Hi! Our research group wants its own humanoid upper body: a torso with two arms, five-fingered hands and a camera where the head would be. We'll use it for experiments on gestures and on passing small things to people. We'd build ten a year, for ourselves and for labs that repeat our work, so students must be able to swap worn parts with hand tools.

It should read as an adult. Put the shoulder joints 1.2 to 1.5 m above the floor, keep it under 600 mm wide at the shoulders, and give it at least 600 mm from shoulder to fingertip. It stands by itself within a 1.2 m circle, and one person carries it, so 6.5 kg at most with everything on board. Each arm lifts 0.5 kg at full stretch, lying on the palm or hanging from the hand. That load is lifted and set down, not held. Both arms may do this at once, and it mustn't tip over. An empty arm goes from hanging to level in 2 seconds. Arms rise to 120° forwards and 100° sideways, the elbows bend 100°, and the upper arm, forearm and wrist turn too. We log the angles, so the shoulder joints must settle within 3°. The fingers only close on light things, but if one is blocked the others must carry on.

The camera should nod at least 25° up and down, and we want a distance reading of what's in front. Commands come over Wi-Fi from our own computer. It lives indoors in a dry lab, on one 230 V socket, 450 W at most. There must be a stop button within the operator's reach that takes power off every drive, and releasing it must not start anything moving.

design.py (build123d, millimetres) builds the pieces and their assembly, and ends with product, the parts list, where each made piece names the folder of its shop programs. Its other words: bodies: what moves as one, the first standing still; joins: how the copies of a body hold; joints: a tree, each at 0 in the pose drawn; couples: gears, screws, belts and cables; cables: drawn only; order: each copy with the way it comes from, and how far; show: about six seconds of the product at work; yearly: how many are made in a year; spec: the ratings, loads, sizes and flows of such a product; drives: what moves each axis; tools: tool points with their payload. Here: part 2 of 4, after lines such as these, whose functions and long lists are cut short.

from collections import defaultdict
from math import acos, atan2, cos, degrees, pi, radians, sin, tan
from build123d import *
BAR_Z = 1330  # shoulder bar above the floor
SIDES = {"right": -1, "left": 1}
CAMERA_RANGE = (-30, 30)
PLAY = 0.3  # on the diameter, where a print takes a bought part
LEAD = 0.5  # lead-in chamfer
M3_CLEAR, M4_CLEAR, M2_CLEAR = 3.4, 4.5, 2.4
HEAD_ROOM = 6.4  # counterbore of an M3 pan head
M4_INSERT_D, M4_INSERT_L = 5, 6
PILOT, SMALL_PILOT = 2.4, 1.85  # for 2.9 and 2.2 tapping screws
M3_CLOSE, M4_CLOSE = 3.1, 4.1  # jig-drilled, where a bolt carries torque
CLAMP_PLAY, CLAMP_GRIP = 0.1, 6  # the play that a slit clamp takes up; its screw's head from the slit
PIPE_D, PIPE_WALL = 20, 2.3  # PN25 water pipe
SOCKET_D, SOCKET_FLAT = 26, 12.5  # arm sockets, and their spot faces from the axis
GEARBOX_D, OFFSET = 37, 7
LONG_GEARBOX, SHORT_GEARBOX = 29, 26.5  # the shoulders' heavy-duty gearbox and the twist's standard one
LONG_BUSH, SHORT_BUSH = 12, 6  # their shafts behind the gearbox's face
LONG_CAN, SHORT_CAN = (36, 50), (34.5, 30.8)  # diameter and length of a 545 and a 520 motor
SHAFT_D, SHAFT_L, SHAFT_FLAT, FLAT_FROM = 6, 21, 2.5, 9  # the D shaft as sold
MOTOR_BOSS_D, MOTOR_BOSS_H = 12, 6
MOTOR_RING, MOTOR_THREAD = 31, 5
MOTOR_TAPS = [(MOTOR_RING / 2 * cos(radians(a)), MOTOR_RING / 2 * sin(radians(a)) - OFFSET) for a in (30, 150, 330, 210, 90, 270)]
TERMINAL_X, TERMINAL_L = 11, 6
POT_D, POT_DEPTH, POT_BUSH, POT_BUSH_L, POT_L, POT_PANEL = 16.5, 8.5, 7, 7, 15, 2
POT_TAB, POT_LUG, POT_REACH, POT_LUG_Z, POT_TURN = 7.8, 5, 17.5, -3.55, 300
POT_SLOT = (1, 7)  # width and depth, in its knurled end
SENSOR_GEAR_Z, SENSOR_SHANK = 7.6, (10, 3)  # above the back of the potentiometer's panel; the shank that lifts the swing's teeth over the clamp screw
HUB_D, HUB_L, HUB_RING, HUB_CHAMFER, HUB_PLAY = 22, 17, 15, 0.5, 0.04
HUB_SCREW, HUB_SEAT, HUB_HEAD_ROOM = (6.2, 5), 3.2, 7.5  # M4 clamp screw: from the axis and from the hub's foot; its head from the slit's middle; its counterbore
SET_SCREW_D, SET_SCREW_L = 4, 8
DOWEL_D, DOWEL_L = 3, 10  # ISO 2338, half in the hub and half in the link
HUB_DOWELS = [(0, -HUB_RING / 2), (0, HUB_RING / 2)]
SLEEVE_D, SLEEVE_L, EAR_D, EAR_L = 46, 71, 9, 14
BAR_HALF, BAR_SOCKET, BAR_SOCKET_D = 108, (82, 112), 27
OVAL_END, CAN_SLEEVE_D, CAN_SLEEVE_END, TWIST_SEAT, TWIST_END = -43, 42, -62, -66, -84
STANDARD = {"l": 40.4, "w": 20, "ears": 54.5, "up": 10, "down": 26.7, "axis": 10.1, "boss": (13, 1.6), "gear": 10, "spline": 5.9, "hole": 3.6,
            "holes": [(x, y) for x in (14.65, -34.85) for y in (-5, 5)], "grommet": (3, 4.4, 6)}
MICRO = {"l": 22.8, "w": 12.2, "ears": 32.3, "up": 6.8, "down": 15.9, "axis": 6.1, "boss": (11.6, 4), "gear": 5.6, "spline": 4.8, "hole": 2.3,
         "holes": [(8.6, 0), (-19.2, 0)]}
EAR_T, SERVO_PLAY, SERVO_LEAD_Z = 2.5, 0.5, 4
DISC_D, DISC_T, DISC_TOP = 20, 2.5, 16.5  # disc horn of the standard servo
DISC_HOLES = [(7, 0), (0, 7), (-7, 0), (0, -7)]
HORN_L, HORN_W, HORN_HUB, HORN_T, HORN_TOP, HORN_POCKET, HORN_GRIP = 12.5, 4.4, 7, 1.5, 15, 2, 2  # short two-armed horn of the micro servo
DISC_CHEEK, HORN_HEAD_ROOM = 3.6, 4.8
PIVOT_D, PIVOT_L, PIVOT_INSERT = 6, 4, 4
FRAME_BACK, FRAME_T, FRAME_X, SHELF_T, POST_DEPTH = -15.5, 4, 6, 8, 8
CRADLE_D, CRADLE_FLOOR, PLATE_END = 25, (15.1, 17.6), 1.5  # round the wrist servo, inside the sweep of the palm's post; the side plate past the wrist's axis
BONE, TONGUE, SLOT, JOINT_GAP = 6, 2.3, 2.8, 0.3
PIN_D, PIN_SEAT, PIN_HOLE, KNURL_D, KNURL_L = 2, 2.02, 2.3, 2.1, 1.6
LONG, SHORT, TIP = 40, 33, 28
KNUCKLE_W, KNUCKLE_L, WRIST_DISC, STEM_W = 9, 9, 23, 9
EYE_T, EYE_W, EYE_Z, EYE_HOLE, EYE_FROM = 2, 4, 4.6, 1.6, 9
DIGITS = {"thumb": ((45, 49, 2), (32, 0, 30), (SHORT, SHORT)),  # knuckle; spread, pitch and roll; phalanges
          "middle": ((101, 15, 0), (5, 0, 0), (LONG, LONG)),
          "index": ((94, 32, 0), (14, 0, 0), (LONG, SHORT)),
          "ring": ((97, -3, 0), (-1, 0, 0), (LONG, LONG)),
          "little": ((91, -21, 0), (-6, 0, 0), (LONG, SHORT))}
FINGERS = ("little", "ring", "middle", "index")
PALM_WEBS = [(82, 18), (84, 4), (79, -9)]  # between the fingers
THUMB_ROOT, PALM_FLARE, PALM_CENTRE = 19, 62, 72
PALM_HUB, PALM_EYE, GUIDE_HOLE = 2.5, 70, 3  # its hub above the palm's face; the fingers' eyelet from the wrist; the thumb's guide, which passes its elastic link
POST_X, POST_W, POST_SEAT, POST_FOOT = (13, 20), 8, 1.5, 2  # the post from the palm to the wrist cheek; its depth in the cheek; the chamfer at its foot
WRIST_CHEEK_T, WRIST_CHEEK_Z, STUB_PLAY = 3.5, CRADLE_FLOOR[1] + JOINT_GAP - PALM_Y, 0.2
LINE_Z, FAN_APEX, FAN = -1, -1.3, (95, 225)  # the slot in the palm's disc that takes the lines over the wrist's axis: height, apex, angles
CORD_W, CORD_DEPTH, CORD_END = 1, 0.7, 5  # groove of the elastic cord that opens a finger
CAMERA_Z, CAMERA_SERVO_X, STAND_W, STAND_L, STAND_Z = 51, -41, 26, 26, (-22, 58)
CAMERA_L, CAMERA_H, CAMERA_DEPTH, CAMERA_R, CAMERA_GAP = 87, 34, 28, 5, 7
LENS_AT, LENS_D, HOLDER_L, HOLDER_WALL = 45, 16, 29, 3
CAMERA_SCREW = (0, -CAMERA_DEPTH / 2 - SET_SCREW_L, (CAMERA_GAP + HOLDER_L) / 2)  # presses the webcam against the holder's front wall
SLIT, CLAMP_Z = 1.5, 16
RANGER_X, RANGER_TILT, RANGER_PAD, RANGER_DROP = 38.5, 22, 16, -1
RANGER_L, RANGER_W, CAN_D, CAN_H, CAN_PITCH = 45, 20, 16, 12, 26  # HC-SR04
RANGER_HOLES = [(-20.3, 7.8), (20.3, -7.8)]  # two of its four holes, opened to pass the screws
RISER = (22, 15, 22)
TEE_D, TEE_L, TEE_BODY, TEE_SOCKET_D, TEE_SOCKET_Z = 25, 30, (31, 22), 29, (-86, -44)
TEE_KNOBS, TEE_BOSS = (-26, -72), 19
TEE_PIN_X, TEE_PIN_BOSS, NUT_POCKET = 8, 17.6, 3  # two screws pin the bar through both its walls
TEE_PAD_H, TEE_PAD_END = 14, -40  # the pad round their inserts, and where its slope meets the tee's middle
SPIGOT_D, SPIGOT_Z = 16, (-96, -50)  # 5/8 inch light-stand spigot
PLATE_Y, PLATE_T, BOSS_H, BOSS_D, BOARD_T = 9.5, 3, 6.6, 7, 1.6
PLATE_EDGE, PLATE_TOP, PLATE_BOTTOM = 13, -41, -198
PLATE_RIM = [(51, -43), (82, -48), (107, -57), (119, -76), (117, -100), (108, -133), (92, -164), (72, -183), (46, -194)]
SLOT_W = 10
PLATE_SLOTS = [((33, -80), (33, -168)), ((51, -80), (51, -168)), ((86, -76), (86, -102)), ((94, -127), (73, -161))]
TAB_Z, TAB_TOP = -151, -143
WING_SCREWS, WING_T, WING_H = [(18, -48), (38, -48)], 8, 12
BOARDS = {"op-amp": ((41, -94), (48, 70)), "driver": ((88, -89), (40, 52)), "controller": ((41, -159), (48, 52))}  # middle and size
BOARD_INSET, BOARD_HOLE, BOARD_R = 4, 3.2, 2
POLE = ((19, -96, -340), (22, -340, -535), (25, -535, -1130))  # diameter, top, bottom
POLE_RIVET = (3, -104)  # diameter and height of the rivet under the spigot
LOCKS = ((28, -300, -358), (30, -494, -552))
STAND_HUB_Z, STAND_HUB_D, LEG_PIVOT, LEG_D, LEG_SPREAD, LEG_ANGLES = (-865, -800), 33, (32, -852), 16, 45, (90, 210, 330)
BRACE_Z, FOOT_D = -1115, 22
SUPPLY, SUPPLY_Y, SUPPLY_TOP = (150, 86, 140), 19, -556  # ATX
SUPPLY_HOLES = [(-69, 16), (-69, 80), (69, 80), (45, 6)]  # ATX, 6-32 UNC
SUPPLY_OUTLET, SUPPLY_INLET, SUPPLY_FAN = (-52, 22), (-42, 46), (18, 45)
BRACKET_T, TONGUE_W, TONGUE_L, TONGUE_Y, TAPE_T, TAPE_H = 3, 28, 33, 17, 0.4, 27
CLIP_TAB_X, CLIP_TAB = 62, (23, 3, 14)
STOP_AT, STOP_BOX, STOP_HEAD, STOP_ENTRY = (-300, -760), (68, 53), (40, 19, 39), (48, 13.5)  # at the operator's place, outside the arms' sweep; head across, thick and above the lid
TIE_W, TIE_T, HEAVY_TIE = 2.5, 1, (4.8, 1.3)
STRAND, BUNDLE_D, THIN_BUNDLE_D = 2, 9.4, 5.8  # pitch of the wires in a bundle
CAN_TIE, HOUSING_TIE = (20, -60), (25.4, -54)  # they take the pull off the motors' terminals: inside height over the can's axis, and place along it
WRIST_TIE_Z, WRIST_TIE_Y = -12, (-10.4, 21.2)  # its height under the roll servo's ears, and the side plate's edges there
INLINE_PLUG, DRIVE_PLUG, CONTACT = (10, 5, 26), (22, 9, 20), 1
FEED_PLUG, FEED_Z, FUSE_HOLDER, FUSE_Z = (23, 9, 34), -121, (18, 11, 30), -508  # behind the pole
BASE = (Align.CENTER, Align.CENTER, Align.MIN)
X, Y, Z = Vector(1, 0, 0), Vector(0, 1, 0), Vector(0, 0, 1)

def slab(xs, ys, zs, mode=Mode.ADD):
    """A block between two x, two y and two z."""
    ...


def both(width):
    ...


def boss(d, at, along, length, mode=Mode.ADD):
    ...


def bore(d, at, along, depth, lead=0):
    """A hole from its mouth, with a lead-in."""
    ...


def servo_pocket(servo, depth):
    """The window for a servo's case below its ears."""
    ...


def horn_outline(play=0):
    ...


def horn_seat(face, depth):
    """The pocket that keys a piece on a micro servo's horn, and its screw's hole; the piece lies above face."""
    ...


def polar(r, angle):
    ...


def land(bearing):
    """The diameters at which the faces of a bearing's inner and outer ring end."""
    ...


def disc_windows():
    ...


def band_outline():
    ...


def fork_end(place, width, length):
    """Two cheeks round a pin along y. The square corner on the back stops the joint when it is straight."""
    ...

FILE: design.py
def tongue():
    with BuildPart() as end:
        boss(BONE, (0, -TONGUE / 2, 0), Y, TONGUE)
        slab((0, BONE), both(TONGUE), both(BONE))
        bore(PIN_HOLE, (0, -TONGUE / 2, 0), Y, TONGUE)
    return end.part


def eyelet(place, hole=EYE_HOLE):
    """A guide for the line, on the palm's side."""
    width = EYE_W + hole - EYE_HOLE
    with BuildPart() as eye:
        boss(width, (-EYE_T / 2, 0, EYE_Z), X, EYE_T)
        slab(both(EYE_T), both(width), (0, EYE_Z))
        bore(hole, (-EYE_T / 2, 0, EYE_Z), X, EYE_T)
    return place * eye.part


def cord_groove(end):
    slab((-BONE, end), both(CORD_W), (-BONE, CORD_DEPTH - BONE / 2), Mode.SUBTRACT)


def phalanx(length):
    start, end = BONE / 2 + JOINT_GAP, length - BONE
    with BuildPart() as bone:
        slab((start, end), both(BONE), both(BONE))
        chamfer(bone.edges().filter_by(Axis.X), 0.9)
        add([tongue(), fork_end(Pos(length, 0, 0), BONE, BONE), eyelet(Pos(EYE_FROM, 0, 0)), eyelet(Pos(length - EYE_FROM, 0, 0))])
        cord_groove(length)
    return bone.part


def make_long_phalanx():
    return phalanx(LONG)


def make_short_phalanx():
    return phalanx(SHORT)


def make_fingertip():
    with BuildPart() as tip:
        slab((BONE / 2 + JOINT_GAP, TIP), both(BONE), both(BONE))
        chamfer(tip.edges().filter_by(Axis.X) + tip.faces().sort_by(Axis.X)[-1].edges(), 0.9)
        add([tongue(), eyelet(Pos(EYE_FROM, 0, 0))])
        cord_groove(TIP - CORD_END)
        bore(EYE_HOLE, (TIP - CORD_END, 0, -BONE / 2), Z, BONE)  # the elastic cord is knotted here
    return tip.part


def knuckle(digit, side=1):
    (x, y, z), (spread, pitch, roll), _ = DIGITS[digit]
    return Pos(x, side * y, z) * Rot(0, 0, side * spread) * Rot(side * roll, 0, 0) * Rot(0, -pitch, 0)


TUNNEL = Vector(HORN_HEAD_ROOM / 2, 0, LINE_Z), Vector(POST_X[1], 0, EYE_Z)  # of the lines through the palm


def thumb_guide(side):
    (x, y, _), _, _ = DIGITS["thumb"]
    return Pos((x + THUMB_ROOT) / 2 - 3, side * (y / 2 - 2), 0) * Rot(0, 0, side * 65)


def palm(side):
    """From the wrist, in its middle plane. With its post and the wrist cheek it is a fork round the wrist servo."""
    root = lambda digit, y: tuple((knuckle(digit) * Pos(1 - KNUCKLE_L, y, 0)).position)[:2]
    w = BONE / 2 + 0.5
    rim = [(0, -STEM_W / 2), (PALM_FLARE, -STEM_W / 2)]
    for digit, web in zip(FINGERS, [*PALM_WEBS[::-1], (PALM_FLARE, STEM_W / 2)]):
        rim += [root(digit, -w), root(digit, w), web]
    thumb, (near_x, far_x), post_top = Vector(*root("thumb", 0)), POST_X, WRIST_CHEEK_Z + POST_SEAT
    with BuildPart() as hand:
        with BuildSketch(Plane.XY.offset(-BONE / 2)) as outline:
            Polygon(*rim, (0, STEM_W / 2), align=None)
            near = lambda points: [v for v in outline.vertices() if any(abs(v.X - x) + abs(v.Y - y) < 0.01 for x, y in points)]
            fillet(near([(PALM_FLARE, -STEM_W / 2), (PALM_FLARE, STEM_W / 2)]), 24)
            fillet(near(PALM_WEBS), 2)
            Circle(WRIST_DISC / 2)
            SlotCenterPoint((thumb + X * THUMB_ROOT) / 2, thumb, STEM_W - 1)
        extrude(amount=BONE)
        for digit in DIGITS:
            add(fork_end(knuckle(digit), KNUCKLE_W, KNUCKLE_L + 2 * (digit == "thumb")))
        split(bisect_by=Plane.XY.offset(-BONE / 2))
        for digit in DIGITS:
            add(eyelet(knuckle(digit) * Pos(-EYE_FROM + 1.5, 0, 0)))
        add([eyelet(Pos(PALM_EYE, 0, 0)), eyelet(thumb_guide(1), GUIDE_HOLE)])
        extrude(Plane.XY.offset(BONE / 2) * band_outline(), PALM_HUB)
        with BuildSketch(Plane.XZ):  # the post
            Polygon((near_x - POST_FOOT, BONE / 2), (far_x + POST_FOOT, BONE / 2), (far_x, BONE / 2 + POST_FOOT), (far_x, post_top), (near_x, post_top), (near_x, BONE / 2 + POST_FOOT), align=None)
        extrude(amount=POST_W / 2, both=True)
        chamfer(hand.edges().group_by(Axis.Z)[-1], LEAD)
        bore(PILOT, (sum(POST_X) / 2, 0, post_top), -Z, 9)
        with BuildSketch(Plane.XY.offset(LINE_Z)):  # the lines come in through a fan, pass over the screw's head, and leave by a tunnel under the post
            with Locations((FAN_APEX, 0)):
                Polygon((0, 0), *(polar(WRIST_DISC, angle) for angle in (FAN[0], sum(FAN) / 2, FAN[1])), align=None)
        extrude(amount=EYE_HOLE / 2, both=True, mode=Mode.SUBTRACT)
        bore(EYE_HOLE, TUNNEL[0] - (TUNNEL[1] - TUNNEL[0]).normalized(), TUNNEL[1] - TUNNEL[0], far_x + POST_FOOT)
        for digit in DIGITS:  # the elastic cords are knotted here
            bore(EYE_HOLE, (knuckle(digit) * Pos(-CORD_END, 0, -BONE)).position, Plane(knuckle(digit)).z_dir, 2 * BONE)
        horn_seat(Plane((0, 0, BONE / 2 + PALM_HUB), x_dir=X, z_dir=-Z), BONE + PALM_HUB)
        disc_windows()
        if side < 0:
            mirror(about=Plane.XZ, mode=Mode.REPLACE)
    return hand.part


def make_left_palm():
    return palm(1)


def make_right_palm():
    return palm(-1)


def make_wrist_cheek():
    """The second disc of the wrist, its inner face on z = 0. Its greased stub turns in the wrist frame, opposite the horn: the payload's 0.38 N m puts 11 N on each."""
    middle, length = sum(POST_X) / 2, POST_X[1] - POST_X[0]
    with BuildPart() as cheek:
        with BuildSketch():
            Circle(WRIST_DISC / 2)
            with Locations((middle - 2, 0)):
                RectangleRounded(length + 8, POST_W + 4, 2)
        extrude(amount=WRIST_CHEEK_T)
        boss(PIVOT_D - STUB_PLAY, (0, 0, 0), -Z, JOINT_GAP + CRADLE_FLOOR[1] - CRADLE_FLOOR[0] - 0.1)
        chamfer(cheek.edges().group_by(Axis.Z)[0], 0.3)
        with Locations((middle, 0, 0)):  # keys it on the post
            Box(length + CLAMP_PLAY, POST_W + CLAMP_PLAY, POST_SEAT, align=BASE, mode=Mode.SUBTRACT)
        bore(M3_CLOSE, (middle, 0, 0), Z, WRIST_CHEEK_T)
    return cheek.part


# ================================================================ body; from the middle of the bar
WING_Y = PLATE_Y + PLATE_T + BOSS_H


def make_centre_tee():
    (width, depth), (bottom, top), (clamp, lock) = TEE_BODY, TEE_SOCKET_Z, TEE_KNOBS
    wing_x, wing_z = WING_SCREWS[1]
    with BuildPart() as tee:
        slab(both(width), both(depth), (top - 2, -6))
        fillet(tee.edges().filter_by(Axis.Z), 6)
        boss(TEE_D, (-TEE_L / 2, 0, 0), X, TEE_L)
        boss(TEE_SOCKET_D, (0, 0, bottom), Z, top - bottom)
        boss(13, (0, 0, lock), -Y, TEE_BOSS)
        with BuildSketch(Plane.YZ):  # the pad takes the arms' torque from the pins down into the body
            Polygon((0, TEE_PAD_END), *((TEE_PIN_BOSS, z) for z in both(TEE_PAD_H)), (0, TEE_PAD_H / 2), align=None)
        extrude(amount=TEE_L / 2, both=True)
        for x in both(2 * TEE_PIN_X):
            bore(M4_INSERT_D, (x, TEE_PIN_BOSS, 0), -Y, M4_INSERT_L + 1)
            bore(M4_CLOSE, (x, -TEE_D / 2, 0), Y, TEE_D)
        wing = [wing_z + z for z in both(WING_H)]
        slab(both(20), (0, WING_Y + WING_T), wing)  # carries the chest plates
        slab(both(2 * wing_x + 10), (WING_Y, WING_Y + WING_T), wing)
        for x, z in WING_SCREWS:
            for way in (-1, 1):
                bore(M3_CLEAR, (way * x, WING_Y, z), Y, WING_T)
        bore(PIPE_D + CLAMP_PLAY, (TEE_L, 0, 0), -X, 2 * TEE_L)
        slab(both(2 * width), both(SLIT), (top + 4, 0), Mode.SUBTRACT)
        bore(SPIGOT_D + PLAY, (0, 0, bottom), Z, SPIGOT_Z[1] - bottom, LEAD)
        bore(5.5, (0, -depth, clamp), Y, 2 * depth)
        bore(6, (0, -TEE_BOSS, lock), Y, TEE_BOSS)  # M5 insert
        with BuildSketch(Plane((0, depth / 2, clamp), x_dir=Z, z_dir=-Y)):  # holds the clamp's M5 nut against turning
            RegularPolygon((8 + PLAY) / 2, 6, major_radius=False)
        extrude(amount=NUT_POCKET, mode=Mode.SUBTRACT)
    return tee.part


def board_holes(name):
    w, h = BOARDS[name][1]
    return [(a * (w / 2 - BOARD_INSET), b * (h / 2 - BOARD_INSET)) for a in (-1, 1) for b in (-1, 1)]


def carried(side):
    return ["op-amp", "driver"] + ["controller"] * (side > 0)


def chest_plate(side):
    """Its front on z = 0, its back toward -z, y upward."""
    skins = {"op-amp": 1, "controller": 1, "driver": 0}  # the driver board's holes come through the front
    posts = [(x, y, 1) for x, y in WING_SCREWS] + [(BOARDS[name][0][0] + x, BOARDS[name][0][1] + y, skins[name]) for name in carried(side) for x, y in board_holes(name)]
    with BuildPart() as plate:
        with BuildSketch():
            with BuildLine():
                Spline((PLATE_EDGE, PLATE_TOP), *PLATE_RIM, (PLATE_EDGE, PLATE_BOTTOM))
                Line((PLATE_EDGE, PLATE_BOTTOM), (PLATE_EDGE, PLATE_TOP))
            make_face()
            with Locations((PLATE_EDGE, PLATE_BOTTOM)):  # lies on the pole, under a tie
                Rectangle(PLATE_EDGE - 0.2, TAB_TOP - PLATE_BOTTOM, align=(Align.MAX, Align.MIN))
            with Locations((POLE[0][0] / 2 + 1, TAB_Z)):
                Rectangle(2.4, TIE_W + 1.5, mode=Mode.SUBTRACT)
            for a, b in PLATE_SLOTS:
                SlotCenterPoint((Vector(a) + Vector(b)) / 2, a, SLOT_W, mode=Mode.SUBTRACT)
        extrude(amount=-PLATE_T)
        for x, y, skin in posts:
            boss(BOSS_D, (x, y, -PLATE_T), -Z, BOSS_H)
            bore(PILOT, (x, y, -skin), -Z, PLATE_T + BOSS_H)
        if side < 0:
            mirror(about=Plane.YZ, mode=Mode.REPLACE)
    return plate.part


def make_left_chest_plate():
    return chest_plate(1)


def make_right_chest_plate():
    return chest_plate(-1)


def bare_board(name):
    with BuildPart() as board:
        with BuildSketch():
            RectangleRounded(*BOARDS[name][1], BOARD_R)
            with Locations(board_holes(name)):
                Circle(BOARD_HOLE / 2, mode=Mode.SUBTRACT)
        extrude(amount=BOARD_T)
    return board.part


def make_op_amp_board():
    return bare_board("op-amp")


def make_driver_board():
    return bare_board("driver")


def make_controller_board():
    return bare_board("controller")


def make_camera_stand():
    """In its servo's coordinates: the bar runs along z at x = -CAMERA_Z."""
    bottom, top = (z - CAMERA_Z for z in STAND_Z)
    clamp = (-CAMERA_Z - CLAMP_Z, 0, -STAND_L / 2)
    with BuildPart() as stand:
        slab((bottom, top), both(STAND_W), (-STAND_L, 0))
        chamfer(stand.edges().filter_by(Axis.Z), 1.5)
        servo_pocket(STANDARD, STAND_L)
        for x, y in STANDARD["holes"][2:]:
            bore(PILOT, (x, y, 0), -Z, 8.5)
        bore(PIPE_D + CLAMP_PLAY, (-CAMERA_Z, 0, 0), -Z, STAND_L, LEAD)
        slab((bottom, -CAMERA_Z), both(SLIT), (-STAND_L, 0), Mode.SUBTRACT)
        bore(M3_CLEAR, clamp, -Y, STAND_W)
        bore(PILOT, clamp, Y, STAND_W / 2 - 1.5)
        bore(HEAD_ROOM, Vector(clamp) - Y * CLAMP_GRIP, -Y, STAND_W)
    return stand.part


def make_camera_holder():
    """On the disc horn, x upward."""
    with BuildPart() as holder:
        slab(both(CAMERA_H + 2 * HOLDER_WALL), both(CAMERA_DEPTH + 2 * HOLDER_WALL), (0, HOLDER_L))
        chamfer(holder.edges().filter_by(Axis.Z), 2)
        chamfer(holder.edges().group_by(Axis.Z)[0], 1.5)
        slab(both(11), (CAMERA_SCREW[1], 0), (0, CAMERA_SCREW[2] + 6))
        slab(both(CAMERA_H + PLAY), (-CAMERA_DEPTH / 2 - PLAY, CAMERA_DEPTH / 2), (CAMERA_GAP, HOLDER_L), Mode.SUBTRACT)
        bore(M4_INSERT_D, CAMERA_SCREW, Y, SET_SCREW_L)
        chamfer(holder.faces().sort_by(Axis.Z)[-1].inner_wires()[0].edges(), LEAD)
        bore(DISC_D + 2, (0, 0, DISC_CHEEK), Z, HOLDER_L)
        for x, y in [(0, 0), *DISC_HOLES]:
            bore(M3_CLEAR, (x, y, 0), Z, DISC_CHEEK)
    return holder.part


RANGER_FACE = Rot(90 + RANGER_TILT, 0, 0) * Pos(0, -RANGER_DROP, RANGER_PAD)


def make_ranger_mount():
    length, depth, top = RISER
    with BuildPart() as mount:
        boss(SOCKET_D, (-RANGER_L / 2, 0, 0), X, RANGER_L)
        slab(both(length), both(depth), (0, top))
        with BuildSketch(Plane(RANGER_FACE)):
            Rectangle(RANGER_L, RANGER_W)
        extrude(amount=-9)
        low, high = ((RANGER_FACE * Pos(0, y, 0)).position for y in both(RANGER_W))
        slab(both(RANGER_L), (low.Y, 0), (low.Z, 0))
        slab(both(RANGER_L), (high.Y, 0), (high.Z, high.Z + 3))
        with Locations(RANGER_FACE):  # room for the module's chips
            Box(RANGER_L, RANGER_W - 9, 4, mode=Mode.SUBTRACT)
        for x, y in RANGER_HOLES:
            bore(SMALL_PILOT, (RANGER_FACE * Pos(x, y, 0)).position, -Plane(RANGER_FACE).z_dir, 5.5)
        bore(PIPE_D + CLAMP_PLAY, (RANGER_L / 2, 0, 0), -X, RANGER_L, LEAD)
        slab(both(RANGER_L), both(SLIT), (0, top), Mode.SUBTRACT)
        bore(M3_CLEAR, (0, 0, CLAMP_Z + 1), Y, depth)
        bore(HEAD_ROOM, (0, CLAMP_GRIP, CLAMP_Z + 1), Y, depth)
        bore(PILOT, (0, 0, CLAMP_Z + 1), -Y, depth)
    return mount.part


SADDLE_R = POLE[2][0] / 2 + TAPE_T
SADDLE_FROM = 5  # the tongue's edges, behind the pole's middle


def saddle(zs):
    """The tongue that a tie straps to the back of the pole."""
    slab(both(TONGUE_W), (SADDLE_FROM, TONGUE_Y), zs)


def make_supply_shelf():
    """Its top on z = 0."""
    width, depth, _ = SUPPLY
    flare = 13
    with BuildPart() as shelf:
        with BuildSketch():
            with Locations((0, SUPPLY_Y + depth / 2)):
                RectangleRounded(width, depth, 3)
            with Locations((0, (SADDLE_FROM + SUPPLY_Y + 2) / 2)):
                Rectangle(TONGUE_W + 2 * flare, SUPPLY_Y + 2 - SADDLE_FROM)
            with Locations((-2, SUPPLY_Y + depth / 2 + 3)):  # mains inlet and fan
                RectangleRounded(width - 30, depth - 20, 10, mode=Mode.SUBTRACT)
            with Locations([(x, SUPPLY_Y + y) for x, y in SUPPLY_HOLES]):
                Circle(2, mode=Mode.SUBTRACT)
        extrude(amount=-BRACKET_T)
        saddle((-TONGUE_L, 0))
        slab(both(TONGUE_W + 2 * flare), (SADDLE_FROM, TONGUE_Y), (-BRACKET_T - flare, 0))
        for way in (-1, 1):
            bore(2 * flare, (way * (TONGUE_W / 2 + flare), 0, -BRACKET_T - flare), Y, TONGUE_Y)
        with BuildSketch(Plane.YZ):  # gusset
            Polygon((TONGUE_Y, 0), (TONGUE_Y, -BRACKET_T - flare), (SUPPLY_Y + 12, -BRACKET_T), (SUPPLY_Y + 12, 0), align=None)
        extrude(amount=TONGUE_W / 2, both=True)
        bore(2 * SADDLE_R, (0, 0, 0), -Z, TONGUE_L)
    return shelf.part


def make_supply_clip():
    """Its underside on z = 0. It hooks over the supply's far edge, and a thumb tab lifts it."""
    rear, (tab_w, tab_t, tab_h) = SUPPLY_Y + SUPPLY[1], CLIP_TAB
    right = CLIP_TAB_X + tab_w / 2
    with BuildPart() as clip:
        with BuildSketch():
            with BuildLine():
                Polyline((right, rear), (right, rear + BRACKET_T), (-30, rear + BRACKET_T), (-30, rear - 30), (-TONGUE_W / 2, SUPPLY_Y), (-TONGUE_W / 2, SADDLE_FROM),
                         (TONGUE_W / 2, SADDLE_FROM), (TONGUE_W / 2, SUPPLY_Y))
                SagittaArc((TONGUE_W / 2, SUPPLY_Y), (right, rear), -9)
            make_face()
            with Locations([(x, rear - 34) for x in range(-18, 40, 9)]):
                SlotOverall(26, 4, rotation=90, mode=Mode.SUBTRACT)
        extrude(amount=BRACKET_T)
        saddle((-TONGUE_L, 0))
        slab((-30, right), (rear + 0.2, rear + BRACKET_T), (-8, 0))
        slab((right - tab_w, right), (rear, rear + tab_t), (0, BRACKET_T + tab_h))
        bore(2 * SADDLE_R, (0, 0, BRACKET_T), -Z, 2 * TONGUE_L)
    return clip.part


# ================================================================ bought units
def gear_motor(gearbox, can, bush):
    """The gearbox's face on z = 0, the shaft on z."""
    end = -gearbox - can[1]
    with BuildPart() as motor:
        boss(can[0], (0, -OFFSET, -gearbox), -Z, can[1])
        fillet(motor.edges().filter_by(GeomType.CIRCLE).sort_by(Axis.Z)[0], 2)
        boss(GEARBOX_D - 0.6, (0, -OFFSET, 0), -Z, gearbox)
        boss(GEARBOX_D, (0, -OFFSET, 0), -Z, 3)  # front and back plate
        boss(GEARBOX_D, (0, -OFFSET, -gearbox), Z, 1)
        boss(MOTOR_BOSS_D, (0, 0, 0), Z, MOTOR_BOSS_H)
        boss(10, (0, -OFFSET, end), -Z, 2.5)
        with Locations((-TERMINAL_X, -OFFSET, end - TERMINAL_L / 2), (TERMINAL_X, -OFFSET, end - TERMINAL_L / 2)):
            Box(0.5, 3, TERMINAL_L)
        bore(SHAFT_D + 0.06, (0, 0, MOTOR_BOSS_H), -Z, MOTOR_BOSS_H + bush)
        for x, y in MOTOR_TAPS:
            bore(3, (x, y, 0), -Z, MOTOR_THREAD)
    return motor.part


def make_shoulder_motor():
    return gear_motor(LONG_GEARBOX, LONG_CAN, LONG_BUSH)


def make_twist_motor():
    return gear_motor(SHORT_GEARBOX, SHORT_CAN, SHORT_BUSH)


def motor_shaft(bush):
    with BuildPart() as shaft:
        boss(SHAFT_D, (0, 0, SHAFT_L), -Z, SHAFT_L + bush - 0.1)
        chamfer(shaft.edges().group_by(Axis.Z)[-1], 0.5)
        slab(both(SHAFT_D), (SHAFT_FLAT, SHAFT_D), (FLAT_FROM, SHAFT_L), Mode.SUBTRACT)
    return shaft.part


def make_shoulder_motor_shaft():
    return motor_shaft(LONG_BUSH)


def make_twist_motor_shaft():
    return motor_shaft(SHORT_BUSH)


def make_potentiometer():
    with BuildPart() as body:
        boss(POT_D, (0, 0, 0), -Z, POT_DEPTH)
        fillet(body.edges().sort_by(Axis.Z)[0], 0.8)
        slab(both(3 * POT_LUG - 1), (5 - POT_REACH, 0), (-3.3, -1.9))
        with Locations([(k * POT_LUG, -POT_REACH / 2, POT_LUG_Z) for k in (-1, 0, 1)]):
            Box(2.2, POT_REACH, 0.5)
        boss(POT_BUSH, (0, 0, 0), Z, POT_BUSH_L)
        with Locations((POT_TAB, 0, 0.5)):
            Box(0.9, 2.4, 2)
        bore(SHAFT_D + 0.12, (0, 0, -1.5), Z, POT_L)
    return body.part


def make_potentiometer_shaft():
    with BuildPart() as shaft:
        boss(SHAFT_D, (0, 0, POT_L), -Z, POT_L + 1.4)
        chamfer(shaft.edges().sort_by(Axis.Z)[-1], 0.5)
        with Locations((0, 0, POT_L - POT_SLOT[1] / 2)):
            Box(POT_SLOT[0], 2 * SHAFT_D, POT_SLOT[1], mode=Mode.SUBTRACT)
            with PolarLocations(SHAFT_D / 2, 18, start_angle=20):  # knurl
                Box(0.5, 0.4, POT_SLOT[1], mode=Mode.SUBTRACT)
    return shaft.part


def make_potentiometer_nut():
    with BuildPart() as nut:
        boss(11.6, (0, 0, 0), Z, 0.5)
        with BuildSketch(Plane.XY.offset(0.5)):
            RegularPolygon(5, 6, major_radius=False)
        extrude(amount=2)
        bore(POT_BUSH, (0, 0, 0), Z, 3)
    return nut.part


def servo_case(servo):
    """The underside of its ears on z = 0, the output on z, the long end toward -x."""
    middle, (boss_d, boss_h) = servo["axis"] - servo["l"] / 2, servo["boss"]
    with BuildPart() as case:
        slab((servo["axis"] - servo["l"], servo["axis"]), both(servo["w"]), (-servo["down"], servo["up"]))
        fillet(case.edges().filter_by(Axis.Z), servo["w"] / 20)
        with BuildSketch():
            with Locations((middle, 0)):
                RectangleRounded(servo["ears"], servo["w"], 1)
            with Locations(servo["holes"]):
                Circle(servo["hole"] / 2, mode=Mode.SUBTRACT)
        extrude(amount=EAR_T)
        boss(boss_d, (0, 0, servo["up"]), Z, boss_h)
        boss(servo["gear"], (-boss_d / 2 - 1, 0, servo["up"]), Z, boss_h)
        bore(servo["spline"] + 0.1, (0, 0, servo["up"] + boss_h), -Z, 6)
        if "grommet" in servo:  # round the lead
            with Locations((servo["axis"], 0, SERVO_LEAD_Z - servo["down"])):
                Box(*servo["grommet"], align=(Align.MIN, Align.CENTER, Align.CENTER))
    return case.part


def make_standard_servo():
    return servo_case(STANDARD)


def make_micro_servo():
    return servo_case(MICRO)


def make_disc_horn():
    """The standard servo's output, with its 25-tooth aluminium disc."""
    collar = STANDARD["up"] + STANDARD["boss"][1]
    with BuildPart() as horn:
        boss(STANDARD["spline"], (0, 0, collar - 5.9), Z, 7)
        boss(9, (0, 0, collar + 0.3), Z, 3)
        boss(DISC_D, (0, 0, DISC_TOP), -Z, DISC_T)
        for x, y in DISC_HOLES:
            bore(3, (x, y, DISC_TOP), -Z, DISC_T)
    return horn.part


def make_arm_horn():
    """The micro servo's output, with its 21-tooth horn."""
    collar = MICRO["up"] + MICRO["boss"][1]
    with BuildPart() as horn:
        boss(MICRO["spline"], (0, 0, collar - 5.9), Z, 7)
        boss(HORN_HUB - 0.4, (0, 0, collar + 0.3), Z, 3)
        extrude(Plane.XY.offset(HORN_TOP - HORN_T) * horn_outline(), HORN_T)
        bore(2, (0, 0, HORN_TOP), -Z, 6.5)
    return horn.part


def make_webcam():
    """Along z from its held end, x upward, its lens toward +y; it hangs upside down, with its own clip on top."""
    top = CAMERA_H / 2
    with BuildPart() as camera:
        with BuildSketch(Plane.XZ):
            with Locations((0, CAMERA_L / 2)):
                RectangleRounded(CAMERA_H, CAMERA_L, CAMERA_R)
        extrude(amount=CAMERA_DEPTH / 2, both=True)
        chamfer(camera.faces().filter_by(Axis.Y).edges(), 1)
        slab((top - 1, top + 8), (-9, 5), (LENS_AT - 17, LENS_AT + 17))
        with BuildSketch(Plane.XZ.offset(-8)):
            with Locations((top + 13.5, LENS_AT)):
                RectangleRounded(19, 48, CAMERA_R)
        extrude(amount=18)
        bore(LENS_D, (0, CAMERA_DEPTH / 2, LENS_AT), -Y, 3, 1)
        bore(1.5, (0, CAMERA_DEPTH / 2, LENS_AT + 22), -Y, 3)  # microphone
    return camera.part


def make_webcam_lens():
    with BuildPart() as lens:
        Cylinder(LENS_D / 2, 1.5, align=BASE)
        boss(7, (0, 0, 1.5), Z, 1)
        fillet(lens.edges().sort_by(Axis.Z)[-1], 0.9)
    return lens.part


def make_ranger_board():
    with BuildPart() as board:
        with BuildSketch():
            Rectangle(RANGER_L, RANGER_W)
            with Locations(RANGER_HOLES):
                Circle(M2_CLEAR / 2, mode=Mode.SUBTRACT)
        extrude(amount=BOARD_T)
        with BuildSketch(Plane.XY.offset(BOARD_T)):  # crystal
            with Locations((0, 7)):
                SlotOverall(10, 4)
        extrude(amount=3)
        slab(both(10), (-RANGER_W / 2 - 7, -RANGER_W / 2 + 2), (BOARD_T, BOARD_T + 2.5))  # four-pin plug
    return board.part


def make_ranger_can():
    with BuildPart() as can:
        Cylinder(CAN_D / 2, CAN_H, align=BASE)
        fillet(can.edges().sort_by(Axis.Z)[-1], 0.8)
        bore(CAN_D - 3.5, (0, 0, CAN_H), -Z, 2)
    return can.part


def make_ranger_mesh():
    with BuildPart() as mesh:
        Cylinder((CAN_D - 3.5) / 2, 0.6, align=BASE)
    return mesh.part

def wing_knob(span, thick, stud):
    """An M5 stud toward -z under a moulded wing."""
    with BuildPart() as knob:
        with BuildSketch(Plane.XY.offset(4)):
            Ellipse(span / 2, thick / 2)
        with BuildSketch(Plane.XY.offset(14)):
            Ellipse(span / 2 - 2, thick / 4)
        loft()
        Cone(7, 5.5, 7, align=BASE)
        boss(5, (0, 0, 0), -Z, stud)
    return knob.part


CLAMP_STUD, LOCK_STUD = 25, 12


def make_clamp_knob():
    return wing_knob(42, 15, CLAMP_STUD)


def make_lock_knob():
    return wing_knob(38, 8, LOCK_STUD)


def make_supply():
    """Its mains face on z = 0, its side toward the pole on y = 0."""
    width, depth, height = SUPPLY
    with BuildPart() as case:
        slab(both(width), (0, depth), (0, height))
        fillet(case.edges().filter_by(Axis.Z), 1.5)
        with Locations([(x, depth - 34, height) for x in range(-18, 40, 9)]):
            Box(4, 44, 3, mode=Mode.SUBTRACT)
        with Locations([(x, 0, z) for x in (-62, 62) for z in (32, 122)]):  # dimples that carry its board
            Box(7, 2, 8, mode=Mode.SUBTRACT)
        boss(26, (*SUPPLY_OUTLET, height), Z, 2)  # grommet
        bore(20, (*SUPPLY_OUTLET, height + 2), -Z, 5)
        with Locations((*SUPPLY_INLET, 0)):  # IEC C14
            Box(18, 25, 30, mode=Mode.SUBTRACT)
        with BuildSketch():  # fan grille
            with Locations(SUPPLY_FAN):
                for r in range(32, 7, -4):
                    Circle(r, mode=Mode.SUBTRACT if r % 8 else Mode.ADD)
                Rectangle(70, 3, mode=Mode.SUBTRACT)
                Rectangle(3, 70, mode=Mode.SUBTRACT)
        extrude(amount=2, mode=Mode.SUBTRACT)
        for x, y in SUPPLY_HOLES:
            bore(3.5, (x, y, 0), Z, 6)
    return case.part


def make_supply_screw():
    with BuildPart() as screw:
        Cylinder(3.4, 2.4, align=BASE)
        fillet(screw.edges().sort_by(Axis.Z)[-1], 1.2)
        with Locations((0, 0, 2.4)):
            Box(3.6, 0.8, 3, mode=Mode.SUBTRACT)
            Box(0.8, 3.6, 3, mode=Mode.SUBTRACT)
        boss(3.5, (0, 0, 0), -Z, 8)
    return screw.part


def make_stop_switch():
    """The stop station's box, with its gland toward +y."""
    (size, height), (reach, z) = STOP_BOX, STOP_ENTRY
    with BuildPart() as box:
        with BuildSketch():
            RectangleRounded(size, size, 5)
        extrude(amount=height)
        fillet(box.edges().group_by(Axis.Z)[-1], 2)
        with Locations((0, 0, height)):
            with GridLocations(size - 13, size - 13, 2, 2):  # sunk lid screws
                Cylinder(3, 3, mode=Mode.SUBTRACT)
        boss(20, (0, 0, z), Y, reach)
    return box.part


def make_stop_button():
    """Its mushroom latches when struck, and is turned to let go."""
    d, thick, rise = STOP_HEAD
    with BuildPart() as button:
        boss(d, (0, 0, rise), -Z, thick)
        fillet(button.edges().sort_by(Axis.Z)[-1], 8)
        boss(22, (0, 0, 0), Z, rise - thick)
        boss(29.5, (0, 0, 0), Z, 11)
    return button.part


def inner_ring(bearing):
    with BuildPart() as ring:
        boss(land(bearing)[0], (0, 0, 0), Z, bearing[2])
        bore(bearing[0], (0, 0, 0), Z, bearing[2])
    return ring.part


def outer_ring(bearing, flange=None):
    """With its balls and shields; its flange on z = 0."""
    (_, outside, width), (inner, outer) = bearing, land(bearing)
    with BuildPart() as ring:
        boss(outside, (0, 0, 0), Z, width)
        if flange:
            boss(flange[0], (0, 0, 0), Z, flange[1])
        bore(inner + 0.1, (0, 0, 0), Z, width)
        for z, way in ((0, Z), (width, -Z)):
            bore(outer, (0, 0, z), way, 0.3)
    return ring.part


def make_stand_pole():
    with BuildPart() as pole:
        for d, top, bottom in POLE:
            boss(d, (0, 0, top), -Z, top - bottom)
        for d, top, bottom in POLE:
            bore(d - 2, (0, 0, top - 2), -Z, top - bottom)
        bore(POLE_RIVET[0], (0, 0, POLE_RIVET[1]), -Y, POLE[0][0])
    return pole.part


def make_spigot_rivet():
    """The underside of its head on z = 0."""
    d = POLE_RIVET[0]
    with BuildPart() as rivet:
        boss(2 * d, (0, 0, 0), Z, 1.2)
        fillet(rivet.edges().sort_by(Axis.Z)[-1], 1)
        boss(d, (0, 0, 0), -Z, d)
    return rivet.part


def make_stand_spigot():
    bottom, top = SPIGOT_Z
    with BuildPart() as spigot:
        boss(SPIGOT_D, (0, 0, bottom), Z, top - bottom)
        chamfer(spigot.edges().sort_by(Axis.Z)[-1], 1)
        boss(POLE[0][0] + 1, (0, 0, bottom), Z, 3)
    return spigot.part


def stand_lock(k):
    """A collar with a flip lever, which faces -y."""
    d, top, bottom = LOCKS[k]
    with BuildPart() as lock:
        boss(d, (0, 0, top), -Z, top - bottom)
        chamfer(lock.edges().filter_by(GeomType.CIRCLE), 1)
        slab((-d / 2 - 14, 0), (-9, 7), (top - 36, top - 4))
        with BuildSketch(Plane.XY.offset(top - 31)):
            with BuildLine():
                lever = ThreePointArc((-d / 2 - 9, -10), (0, -d / 2 - 2), (d / 2 + 3, -5))
            SlotArc(lever, 5)
        extrude(amount=21)
        for pole_d, a, b in POLE:
            bore(pole_d, (0, 0, a), -Z, a - b)
    return lock.part


def make_upper_lock():
    return stand_lock(0)


def make_lower_lock():
    return stand_lock(1)


def make_stand_hub():
    bottom, top = STAND_HUB_Z
    reach, z = LEG_PIVOT
    with BuildPart() as hub:
        boss(STAND_HUB_D, (0, 0, bottom), Z, top - bottom)
        chamfer(hub.edges().sort_by(Axis.Z)[-1], 1.5)
        for angle in LEG_ANGLES:
            with Locations(Rot(0, 0, angle)):
                with Locations((reach / 2 + 4, 0, z + 3)):
                    Box(reach + 8, LEG_D + 7, 26)
                with Locations((reach + 2, 0, z - 6)):
                    Box(28, LEG_D, 34, mode=Mode.SUBTRACT)
                with Locations(Pos(reach, 0, z) * Rot(90, 0, 0)):
                    Cylinder(2, 2 * LEG_D, mode=Mode.SUBTRACT)
        boss(10, (0, 0, top - 18), (-1, 1, 0), 28)  # its clamp knob
        boss(30, (-19, 19, top - 18), (-1, 1, 0), 9)
        bore(POLE[2][0], (0, 0, bottom), Z, top - bottom)
    return hub.part


def make_stand_rivet():
    with BuildPart() as rivet:
        Cylinder(2, LEG_D + 7)
        for way in (Z, -Z):
            boss(8, way * (LEG_D + 7) / 2, way, 1.5)
        fillet(rivet.edges().group_by(Axis.Z)[0] + rivet.edges().group_by(Axis.Z)[-1], 1.2)
    return rivet.part


def make_stand_leg():
    """Toward +x, with its brace and foot"""
    pivot, way = Vector(LEG_PIVOT[0], 0, LEG_PIVOT[1]), Vector(sin(radians(LEG_SPREAD)), 0, -cos(radians(LEG_SPREAD)))
    length = (BAR_Z + pivot.Z - FOOT_D / 2) / -way.Z
    with BuildPart() as leg:
        boss(LEG_D - 0.2, pivot - way * 5, way, length)
        slab((STAND_HUB_D / 2, pivot.X + way.X * (BRACE_Z - pivot.Z) / way.Z), both(3), (BRACE_Z - 6, BRACE_Z + 6))
        bore(LEG_D - 2, pivot - way * 5, way, length)
        boss(FOOT_D - 2, pivot + way * (length - 30), way, 30)
        with Locations(pivot + way * length):
            Sphere(FOOT_D / 2)
        bore(4, pivot - Y * LEG_D, Y, 2 * LEG_D)
    return leg.part


def make_brace_ring():
    with BuildPart() as ring:
        boss(STAND_HUB_D, (0, 0, POLE[2][2]), Z, 2 * (BRACE_Z - POLE[2][2]))
        bore(POLE[2][0], (0, 0, POLE[2][2]), Z, BAR_Z)
    return ring.part


def make_pole_tape():
    with BuildPart() as tape:
        Cylinder(SADDLE_R, TAPE_H)
        Cylinder(POLE[2][0] / 2, TAPE_H, mode=Mode.SUBTRACT)
    return tape.part


def strap(inside, head, width=TIE_W, thick=TIE_T):
    """A cable tie drawn tight round an outline, with its head at that point."""
    with BuildPart() as tie:
        with BuildSketch():
            add(inside)
            offset(amount=thick)
            add(inside, mode=Mode.SUBTRACT)
        extrude(amount=width / 2, both=True)
        with Locations(Pos(*head) * Rot(0, 0, degrees(atan2(head[1], head[0])))):
            Box(3.6 * thick, 4.5 * thick, width + 2.2, align=(Align.MIN, Align.CENTER, Align.CENTER))
    return tie.part


def round_and_flat(r, half, front, back):
    """The outline round a tube of radius r and a flat piece behind it."""
    a = atan2(front, half) - acos(r / Vector(half, front).length)
    with BuildSketch() as outline:
        Circle(r)
        Polygon((r * cos(a), r * sin(a)), (half, front), (half, back), (-half, back), (-half, front), (-r * cos(a), r * sin(a)), align=None)
    return outline.sketch


def make_supply_tie():
    return strap(round_and_flat(SADDLE_R, TONGUE_W / 2, SADDLE_FROM, TONGUE_Y), (TONGUE_W / 2 + 0.5, 0), *HEAVY_TIE)


def make_chest_tie():
    r = POLE[0][0] / 2
    return strap(round_and_flat(r, r + 0.3, PLATE_Y, PLATE_Y + PLATE_T), (-r - 0.6, 0))


def make_bundle_tie():
    return strap(Circle(BUNDLE_D / 2), (BUNDLE_D / 2 + 0.3, 0))


def make_small_tie():
    return strap(Circle(THIN_BUNDLE_D / 2), (THIN_BUNDLE_D / 2 + 0.3, 0))


def make_pipe_tie():
    top = PIPE_D / 2 + THIN_BUNDLE_D
    return strap(round_and_flat(PIPE_D / 2, 4, top - 0.5, top), (-PIPE_D / 2 - 0.3, 0))


def make_pole_tie():
    r = POLE[0][0] / 2
    return strap(round_and_flat(r, FEED_PLUG[0] / 2, r, r + FEED_PLUG[1]), (0, -r - 0.3))


def make_sleeve_tie():
    top = SLEEVE_D / 2 + BUNDLE_D + 2
    return strap(round_and_flat(SLEEVE_D / 2, 8, top - 2, top), (0, -SLEEVE_D / 2 - 0.3))


def make_can_tie():
    r, top = LONG_CAN[0] / 2, CAN_TIE[0]
    return strap(round_and_flat(r, 5, top - 0.5, top), (-r - 0.3, 0))


def make_housing_tie():
    r, top = CAN_SLEEVE_D / 2, HOUSING_TIE[0]
    return strap(round_and_flat(r, 6, top - 0.5, top), (0, -r - 0.3))


def make_wrist_tie():
    """Round the wrist frame's plate, the roll servo and the leads beside it."""
    front, back = WRIST_TIE_Y
    side, inner, end = MICRO["w"] / 2, FRAME_BACK + FRAME_T, MICRO["l"] - MICRO["axis"]
    with BuildSketch() as outline:
        Polygon((FRAME_BACK, front), (inner, front), (side, -MICRO["axis"]), (side + 2.6, 0.5), (side + 2.6, 9), (side, end), (inner, back), (FRAME_BACK, back), align=None)
    return strap(outline.sketch, (FRAME_BACK + 2, back + 0.3))


def plug(size, way):
    """A plug housing on wires that run along z."""
    width, thick, length = size
    with BuildPart() as housing:
        Box(*size)
        with Locations((0, thick / 2, length / 3)):  # latch
            Box(width / 3, 2, length / 3)
        with BuildSketch(Plane.XY.offset(-length / 5)):
            Rectangle(width + 1, thick + 1)
            Rectangle(width - 0.6, thick - 0.6, mode=Mode.SUBTRACT)
        extrude(amount=0.4, mode=Mode.SUBTRACT)
        for end in (-1, 1):  # the wires end on their contacts
            slab(both(way[0]), both(way[1]), (end * CONTACT, end * length), Mode.SUBTRACT)
    return housing.part


def make_inline_plug():
    return plug(INLINE_PLUG, (7.6, 2.6))


def make_drive_plug():
    return plug(DRIVE_PLUG, (18, 6))


def make_feed_plug():
    return plug(FEED_PLUG, (20, 6.6))


def make_fuse_holder():
    return plug(FUSE_HOLDER, (4.4, 4.4))


def make_atx_plug():
    return plug((43, 14, 16), (40, 11))


def make_inlet_plug():
    """IEC C13, from the supply's face."""
    with BuildPart() as body:
        slab(both(18.06), both(25), (0, 15))
        with BuildSketch():
            RectangleRounded(20, 28, 3)
        with BuildSketch(Plane.XY.offset(-28)):
            RectangleRounded(13, 17, 3)
        loft()
        boss(10, (0, 0, -28), -Z, 14)
    return body.part


def make_mains_plug():
    """Three pins toward +y; it lies on z = 0."""
    with BuildPart() as body:
        slab(both(42), (0, 20), (0, 38))
        fillet(body.edges().filter_by(Axis.Y), 12)
        for d, x, z in ((5, -9.5, 9), (5, 9.5, 9), (7, 0, 29)):
            boss(d, (x, 20, z), Y, 17)
    return body.part


def make_usb_plug():
    with BuildPart() as body:
        slab(both(16), (0, 24), (0, 8))
        fillet(body.edges().filter_by(Axis.Y), 2)
        slab(both(12), (24, 36), (1.75, 6.25))
    return body.part


def pan_screw(d, length):
    """ISO 7045, the underside of its head on z = 0."""
    head, height = {2: (4, 1.6), 3: (5.6, 2.4), 4: (8, 3.1)}[d]
    with BuildPart() as screw:
        boss(d, (0, 0, 0), -Z, length)
        chamfer(screw.edges().sort_by(Axis.Z)[0], 0.12 * d)
        screw_head(screw, head, height)
    return screw.part


def tapping_screw(d, length):
    head, height = {2.2: (4.2, 1.83), 2.9: (5.5, 2.41)}[d]
    with BuildPart() as screw:
        with BuildSketch(Plane.XZ):
            Polygon((0, 0), (0, -length), (0.1 * d, -length), (d / 2, 0.8 * d - length), (d / 2, 0), align=None)
        revolve(axis=Axis.Z)
        screw_head(screw, head, height)
    return screw.part


def screw_head(screw, d, height):
    Cylinder(d / 2, height, align=BASE)
    fillet(screw.edges().sort_by(Axis.Z)[-1], height / 2)
    with Locations((0, 0, height)):
        Box(d / 2, d / 8, height, mode=Mode.SUBTRACT)
        Box(d / 8, d / 2, height, mode=Mode.SUBTRACT)


def cap_screw(d, length):
    """ISO 4762, the underside of its head on z = 0."""
    head, key = {3: (5.5, 2.5), 4: (7, 3)}[d]
    with BuildPart() as screw:
        boss(d, (0, 0, 0), -Z, length)
        chamfer(screw.edges().sort_by(Axis.Z)[0], 0.12 * d)
        boss(head, (0, 0, 0), Z, d)
        chamfer(screw.edges().sort_by(Axis.Z)[-1], 0.1 * d)
        with BuildSketch(Plane.XY.offset(d)):
            RegularPolygon(key / 2, 6, major_radius=False)
        extrude(amount=-0.55 * d, mode=Mode.SUBTRACT)
    return screw.part


def make_set_screw():
    with BuildPart() as screw:
        boss(SET_SCREW_D, (0, 0, 0), -Z, SET_SCREW_L)
        chamfer(screw.edges().sort_by(Axis.Z)[0], 0.48)
        with BuildSketch():
            RegularPolygon(1, 6, major_radius=False)
        extrude(amount=-2.5, mode=Mode.SUBTRACT)
    return screw.part


def make_dowel():
    with BuildPart() as dowel:
        Cylinder(DOWEL_D / 2, DOWEL_L, align=BASE)
        chamfer(dowel.edges().filter_by(GeomType.CIRCLE), 0.3)
    return dowel.part


def nut(d):
    flats, height = {3: (5.5, 2.4), 4: (7, 3.2), 5: (8, 4.7)}[d]
    with BuildPart() as hexagon:
        with BuildSketch():
            RegularPolygon(flats / 2, 6, major_radius=False)
            Circle(d / 2, mode=Mode.SUBTRACT)
        extrude(amount=height)
    return hexagon.part


def lock_nut(d):
    """ISO 10511: a nut with a nylon ring."""
    collar, height = {3: (5.2, 4), 4: (6.6, 5)}[d]
    with BuildPart() as locked:
        add(nut(d))
        boss(collar, (0, 0, 0), Z, height)
        chamfer(locked.edges().group_by(Axis.Z)[-1], 0.4)
        bore(d, (0, 0, 0), Z, height)
    return locked.part


def bush(outer, inner, length):
    """An insert or spacer, from z = 0 down."""
    with BuildPart() as tube:
        boss(outer, (0, 0, 0), -Z, length)
        bore(inner, (0, 0, 0), -Z, length)
    return tube.part


def make_finger_pin():
    """Its smooth end goes in first; the knurl on the other bites into the fork's cheek."""
    with BuildPart() as pin:
        Cylinder(PIN_D / 2, BONE, align=BASE)
        chamfer(pin.edges().sort_by(Axis.Z)[0], 0.2)
        with BuildSketch(Plane.XY.offset(BONE)):
            with PolarLocations(KNURL_D / 2 - 0.15, 12):
                RegularPolygon(0.15, 3)
        extrude(amount=-KNURL_L)
    return pin.part


# ================================================================ putting it together
places, bodies = defaultdict(list), defaultdict(list)
joins, joints, couples, drives, tools, cables, order = [], [], [], [], [], [], []
BAR = Pos(0, 0, BAR_Z)
# The payload is a load to lift and set down, not to hold. Gear motors of this size give 1 N m for good. The shoulders' heavy-duty gearbox bears 5 N m, of which
# the level arm with its payload takes 4; the twist's standard one bears 2, of which it takes 1.5. The drivers' current limits keep the motors to those peaks.
# Hobby servos are sold by their stall torque: a third of it counts as rated. With the forearm level the payload takes 44% of the elbow's stall torque,
# and with the hand side-on or bent up to 90% of the wrist's; held there, it trips that servo's resettable fuse.
# Palm up with a straight wrist, or hanging straight, it asks no torque of roll and wrist; they hold 0.15 kg for good in any pose.
RATINGS = {"shoulder": (1, 5, 60), "twist": (1, 2, 60), "elbow": (1.17, 3.5, 300), "camera": (0.28, 0.83, 290), "wrist": (0.14, 0.42, 450)}  # N m rated and peak, degrees a second


def on(at, z, x=None):
    return Location(Plane(at, x_dir=x, z_dir=z))


def point(frame, at=(0, 0, 0)):
    return (frame * Pos(*at)).position


def heading(frame, way):
    return point(frame, way) - point(frame)


def copy(name, body, place):
    places[name].append(place)
    bodies[body].append(f"{name}-{len(places[name])}")
    return bodies[body][-1]


def put(steps, copies, frame, way, travel):
    steps.append({"put": copies, "from": heading(frame, way), "travel": travel})


def fit(steps, name, body, place, way=Z, travel=40):
    """One copy, which comes to its place from that side of itself."""
    label = copy(name, body, place)
    put(steps, [label], place, way, travel)
    return label


def start(name, body, place):
    """The first piece of a group that is built on the bench."""
    label = copy(name, body, place)
    return label, [{"put": [label]}]


def join_group(steps, name, group, frame, way, travel):
    steps.append({"group": name, "steps": group})
    put(steps, ["@" + name], frame, way, travel)


def fasten(steps, name, body, frame, spots, way, travel=30):
    labels = [copy(name, body, frame * on(spot, way)) for spot in spots]
    put(steps, labels, frame, way, travel)
    return labels


def inserts(steps, host, body, frame, spots, way, name="Insert M3"):
    joins.extend([label, host, "press"] for label in fasten(steps, name, body, frame, spots, way, 10))


def bolt(steps, body, frame, at, way, d=3, kind="Screw"):
    fasten(steps, f"{kind} M{d}x30", body, frame, [Vector(at) + way * SOCKET_FLAT], way, 32)
    fasten(steps, f"Lock nut M{d}", body, frame, [Vector(at) - way * SOCKET_FLAT], -way, 8)


def tie(name, body, place, *held):
    label = copy(name, body, place)
    order.append({"put": [label], "in_place": "tied"})
    joins.extend([label, other, "tie"] for other in held)
    return label


def hinge(name, parent, child, frame, axis, span, now=0):
    joints.append({"name": name, "type": "hinge", "on": parent, "moves": child, "at": point(frame), "axis": heading(frame, axis), "range": [v - now for v in span]})


def drive(joint, by, kind):
    rated, peak, speed = RATINGS[kind]
    drives.append({"joint": joint, "by": by, "rated": rated, "peak": peak, "speed": speed, "brake": False})


def unit(steps, name, part, fixed, turning, way, travel):
    """A motor, servo or potentiometer: its case and its output, each as (body, place)."""
    pair = [copy(name, *fixed), copy(f"{name} {part}", *turning)]
    put(steps, pair, fixed[1], way, travel)
    return pair


def sensor(steps, joint, body, motor, shaft, at, lugs, teeth, sense, span, entry=None):
    """A potentiometer beside a motor's shaft. teeth: on the shaft and on the potentiometer; sense: how the shaft turns in the motor for each degree of the joint."""
    ratio, seat = -sense * teeth[0] / teeth[1], motor * Pos(*at)
    x = heading(motor.inverse() * shaft, X)
    line = degrees(atan2(at[1], at[0]))
    turned = seat * Rot(0, 0, line + 180 + 180 / teeth[1] - (degrees(atan2(x.Y, x.X)) - line) * teeth[0] / teeth[1])
    case = seat * Rot(0, 0, 90 * lugs)
    pair = unit(steps, "Potentiometer", "shaft", (body, case), (joint + " sensor", turned), -Z, 60)
    if entry:
        steps[-1] = {"put": pair, "path": [heading(motor, move) for move in entry]}
    fit(steps, "Potentiometer nut", body, seat * Pos(0, 0, POT_PANEL), travel=25)
    hinge(joint + " sensor", body, joint + " sensor", seat, Z, both(POT_TURN), -ratio * sum(span) / 2)

    def mesh(steps, driver, name="Sensor gear"):
        gear = fit(steps, name, joint + " sensor", turned * Pos(0, 0, SENSOR_GEAR_Z), travel=20)
        joins.append([gear, pair[1], "press"])
        couples.append({"follows": joint + " sensor", "drive": joint, "ratio": ratio, "between": [gear, driver]})

    return case, mesh


def pressed(label, *others):
    joins.extend([label, other, "press"] for other in others)
    return label


def clamp_hub(body, place, link):
    """A hub on the bench, with the two dowels that clock its link and its clamp screw still loose."""
    hub, steps = start("Shaft hub", body, place)
    for dowel in fasten(steps, "Dowel", body, place, [(x, y, HUB_L - DOWEL_L / 2) for x, y in HUB_DOWELS], Z, 10):
        pressed(dowel, hub, link)
    # it has a nylon locking patch, like every screw in a hub, gearbox or horn
    fasten(steps, "Cap screw M4x10", body, place, [(HUB_SCREW[0], HUB_SEAT, HUB_SCREW[1])], Y, 20)
    return hub, steps


def ball_bearing(steps, name, place, inner, outer, way=Z):
    """inner and outer: the body of that ring, and the copy that it is pressed on or in, if any."""
    rings = [pressed(copy(f"{name} {ring} ring", body, place), *seat) for ring, (body, *seat) in (("inner", inner), ("outer", outer))]
    put(steps, rings, place, way, 20)
    return rings


def build_stand():
    pole = copy("Stand pole", "frame", BAR)
    for name in ("Stand spigot", "Upper lock", "Stand hub", "Brace ring"):
        copy(name, "frame", BAR)
    copy("Lower lock", "frame", BAR * Rot(0, 0, 180))
    copy("Spigot rivet", "frame", BAR * on((0, -POLE[0][0] / 2, POLE_RIVET[1]), -Y))
    for angle in LEG_ANGLES:
        copy("Stand leg", "frame", BAR * Rot(0, 0, angle))
        copy("Stand rivet", "frame", BAR * Rot(0, 0, angle) * on((LEG_PIVOT[0], 0, LEG_PIVOT[1]), Y))
    order.append({"put": list(bodies["frame"])})

    bottom, top = BAR * Pos(0, 0, SUPPLY_TOP - SUPPLY[2]), BAR * Pos(0, 0, SUPPLY_TOP)
    tapes = []
    for frame in (bottom * Pos(0, 0, -19), top * Pos(0, 0, -19)):
        tapes.append(copy("Pole tape", "frame", frame))
        order.append({"put": tapes[-1:], "in_place": "wound"})
        joins.append([tapes[-1], pole, "glue"])
    shelf = fit(order, "Supply shelf", "frame", bottom, Y)
    tie("Supply tie", "frame", bottom * Pos(0, 0, -22), shelf, tapes[0])
    clip = fit(order, "Supply clip", "frame", top, Y)
    tie("Supply tie", "frame", top * Pos(0, 0, -19), clip, tapes[1])
    fit(order, "Supply", "frame", bottom * Pos(0, SUPPLY_Y, 0), -X, SUPPLY[0])
    fasten(order, "Supply screw", "frame", bottom, [(x, SUPPLY_Y + y, -BRACKET_T) for x, y in SUPPLY_HOLES], -Z, 12)
    return pole


def build_trunk(pole):
    clamp, lock = TEE_KNOBS
    tee, steps = start("Centre tee", "frame", BAR)
    inserts(steps, tee, "frame", BAR, [(0, -TEE_BOSS, lock)], -Y, "Insert M5")
    pins = [(x, TEE_PIN_BOSS, 0) for x in both(2 * TEE_PIN_X)]
    inserts(steps, tee, "frame", BAR, pins, Y, "Insert M4")
    join_group(order, "tee", steps, BAR, Z, 50)
    fit(order, "Lock knob", "frame", BAR * on((0, -SPIGOT_D / 2 - LOCK_STUD, lock), -Y, X), travel=20)
    plates = []
    for name, side in SIDES.items():
        plate, steps = start(f"{name.title()} chest plate", "frame", BAR * on((0, PLATE_Y, 0), -Y, X))
        for board in carried(side):
            fit(steps, f"{board.capitalize()} board", "frame", board_place(board, side), travel=20)
            fasten(steps, "Tapping screw 2.9x9.5", "frame", board_place(board, side), [(x, y, BOARD_T) for x, y in board_holes(board)], Z, 12)
        join_group(order, f"{name} chest", steps, BAR, X * side, 60)
        fasten(order, "Tapping screw 2.9x16", "frame", BAR, [(side * x, WING_Y + WING_T, z) for x, z in WING_SCREWS], Y, 20)
        plates.append(plate)
    tie("Chest tie", "frame", BAR * Pos(0, 0, TAB_Z), pole, *plates)
    bar = fit(order, "Shoulder bar", "frame", BAR * on((-BAR_HALF, 0, 0), X, -Z), travel=BAR_HALF + TEE_L)
    fasten(order, "Bar screw", "frame", BAR, pins, Y, 35)
    fit(order, "Nut M5", "frame", BAR * on((0, TEE_BODY[1] / 2 - NUT_POCKET, clamp), Y, Z), travel=12)
    fit(order, "Clamp knob", "frame", BAR * on((0, -TEE_BODY[1] / 2, clamp), -Y, (0.3, 0, -1)), travel=CLAMP_STUD + 5)
    joins.append([tee, bar, "clamp"])  # it takes up the play; the two bar screws carry the arms' torque

    frame = BAR * Pos(RANGER_X, 0, 0)
    mount, steps = start("Ranger mount", "frame", frame)
    face = frame * RANGER_FACE
    module = [copy("Ranger board", "frame", face)]
    for x in both(CAN_PITCH):
        module += [copy("Ranger can", "frame", face * Pos(x, 0, BOARD_T)), copy("Ranger mesh", "frame", face * Pos(x, 0, BOARD_T + CAN_H - 2))]
    put(steps, module, face, Z, 15)
    fasten(steps, "Tapping screw 2.2x6.5", "frame", face, [(x, y, BOARD_T) for x, y in RANGER_HOLES], Z, 20)
    join_group(order, "ranger", steps, BAR, X, BAR_HALF)
    fasten(order, "Tapping screw 2.9x13", "frame", frame, [(0, CLAMP_GRIP, CLAMP_Z + 1)], Y, 15)
    joins.append([mount, bar, "clamp"])

    servo = BAR * on((CAMERA_SERVO_X, 0, CAMERA_Z), X, Z)
    stand, steps = start("Camera stand", "frame", servo)
    drive("camera tilt", unit(steps, "Camera servo", "horn", ("frame", servo), ("camera", servo), Z, 35), "camera")
    fasten(steps, "Tapping screw 2.9x9.5", "frame", servo, [(x, y, EAR_T) for x, y in STANDARD["holes"][2:]], Z, 15)
    disc = servo * Pos(0, 0, DISC_TOP)
    inserts(steps, fit(steps, "Camera holder", "camera", disc, travel=10), "camera", disc, [CAMERA_SCREW], -Y, "Insert M4")
    fasten(steps, "Screw M3x6", "camera", servo, [(x, y, DISC_TOP + DISC_CHEEK) for x, y in DISC_HOLES], Z, 35)
    join_group(order, "camera stand", steps, BAR, -X, BAR_HALF + 20)
    fasten(order, "Tapping screw 2.9x13", "frame", servo, [(-CAMERA_Z - CLAMP_Z, -CLAMP_GRIP, -STAND_L / 2)], -Y, 25)
    joins.append([stand, bar, "clamp"])
    held = servo * Pos(0, 0, DISC_TOP + CAMERA_GAP)
    camera = [copy("Webcam", "camera", held), copy("Webcam lens", "camera", held * on((0, CAMERA_DEPTH / 2 - 3, LENS_AT), Y))]
    put(order, camera, held, Z, 30)
    fasten(order, "Set screw", "camera", disc, [CAMERA_SCREW], -Y, 12)
    hinge("camera tilt", "frame", "camera", servo, Z, CAMERA_RANGE)
    return {"bar": bar, "ranger": face, "camera servo": servo, "camera": held}


def board_place(board, side):
    (x, z), _ = BOARDS[board]
    return BAR * on((side * x, WING_Y, z), Y, -X)
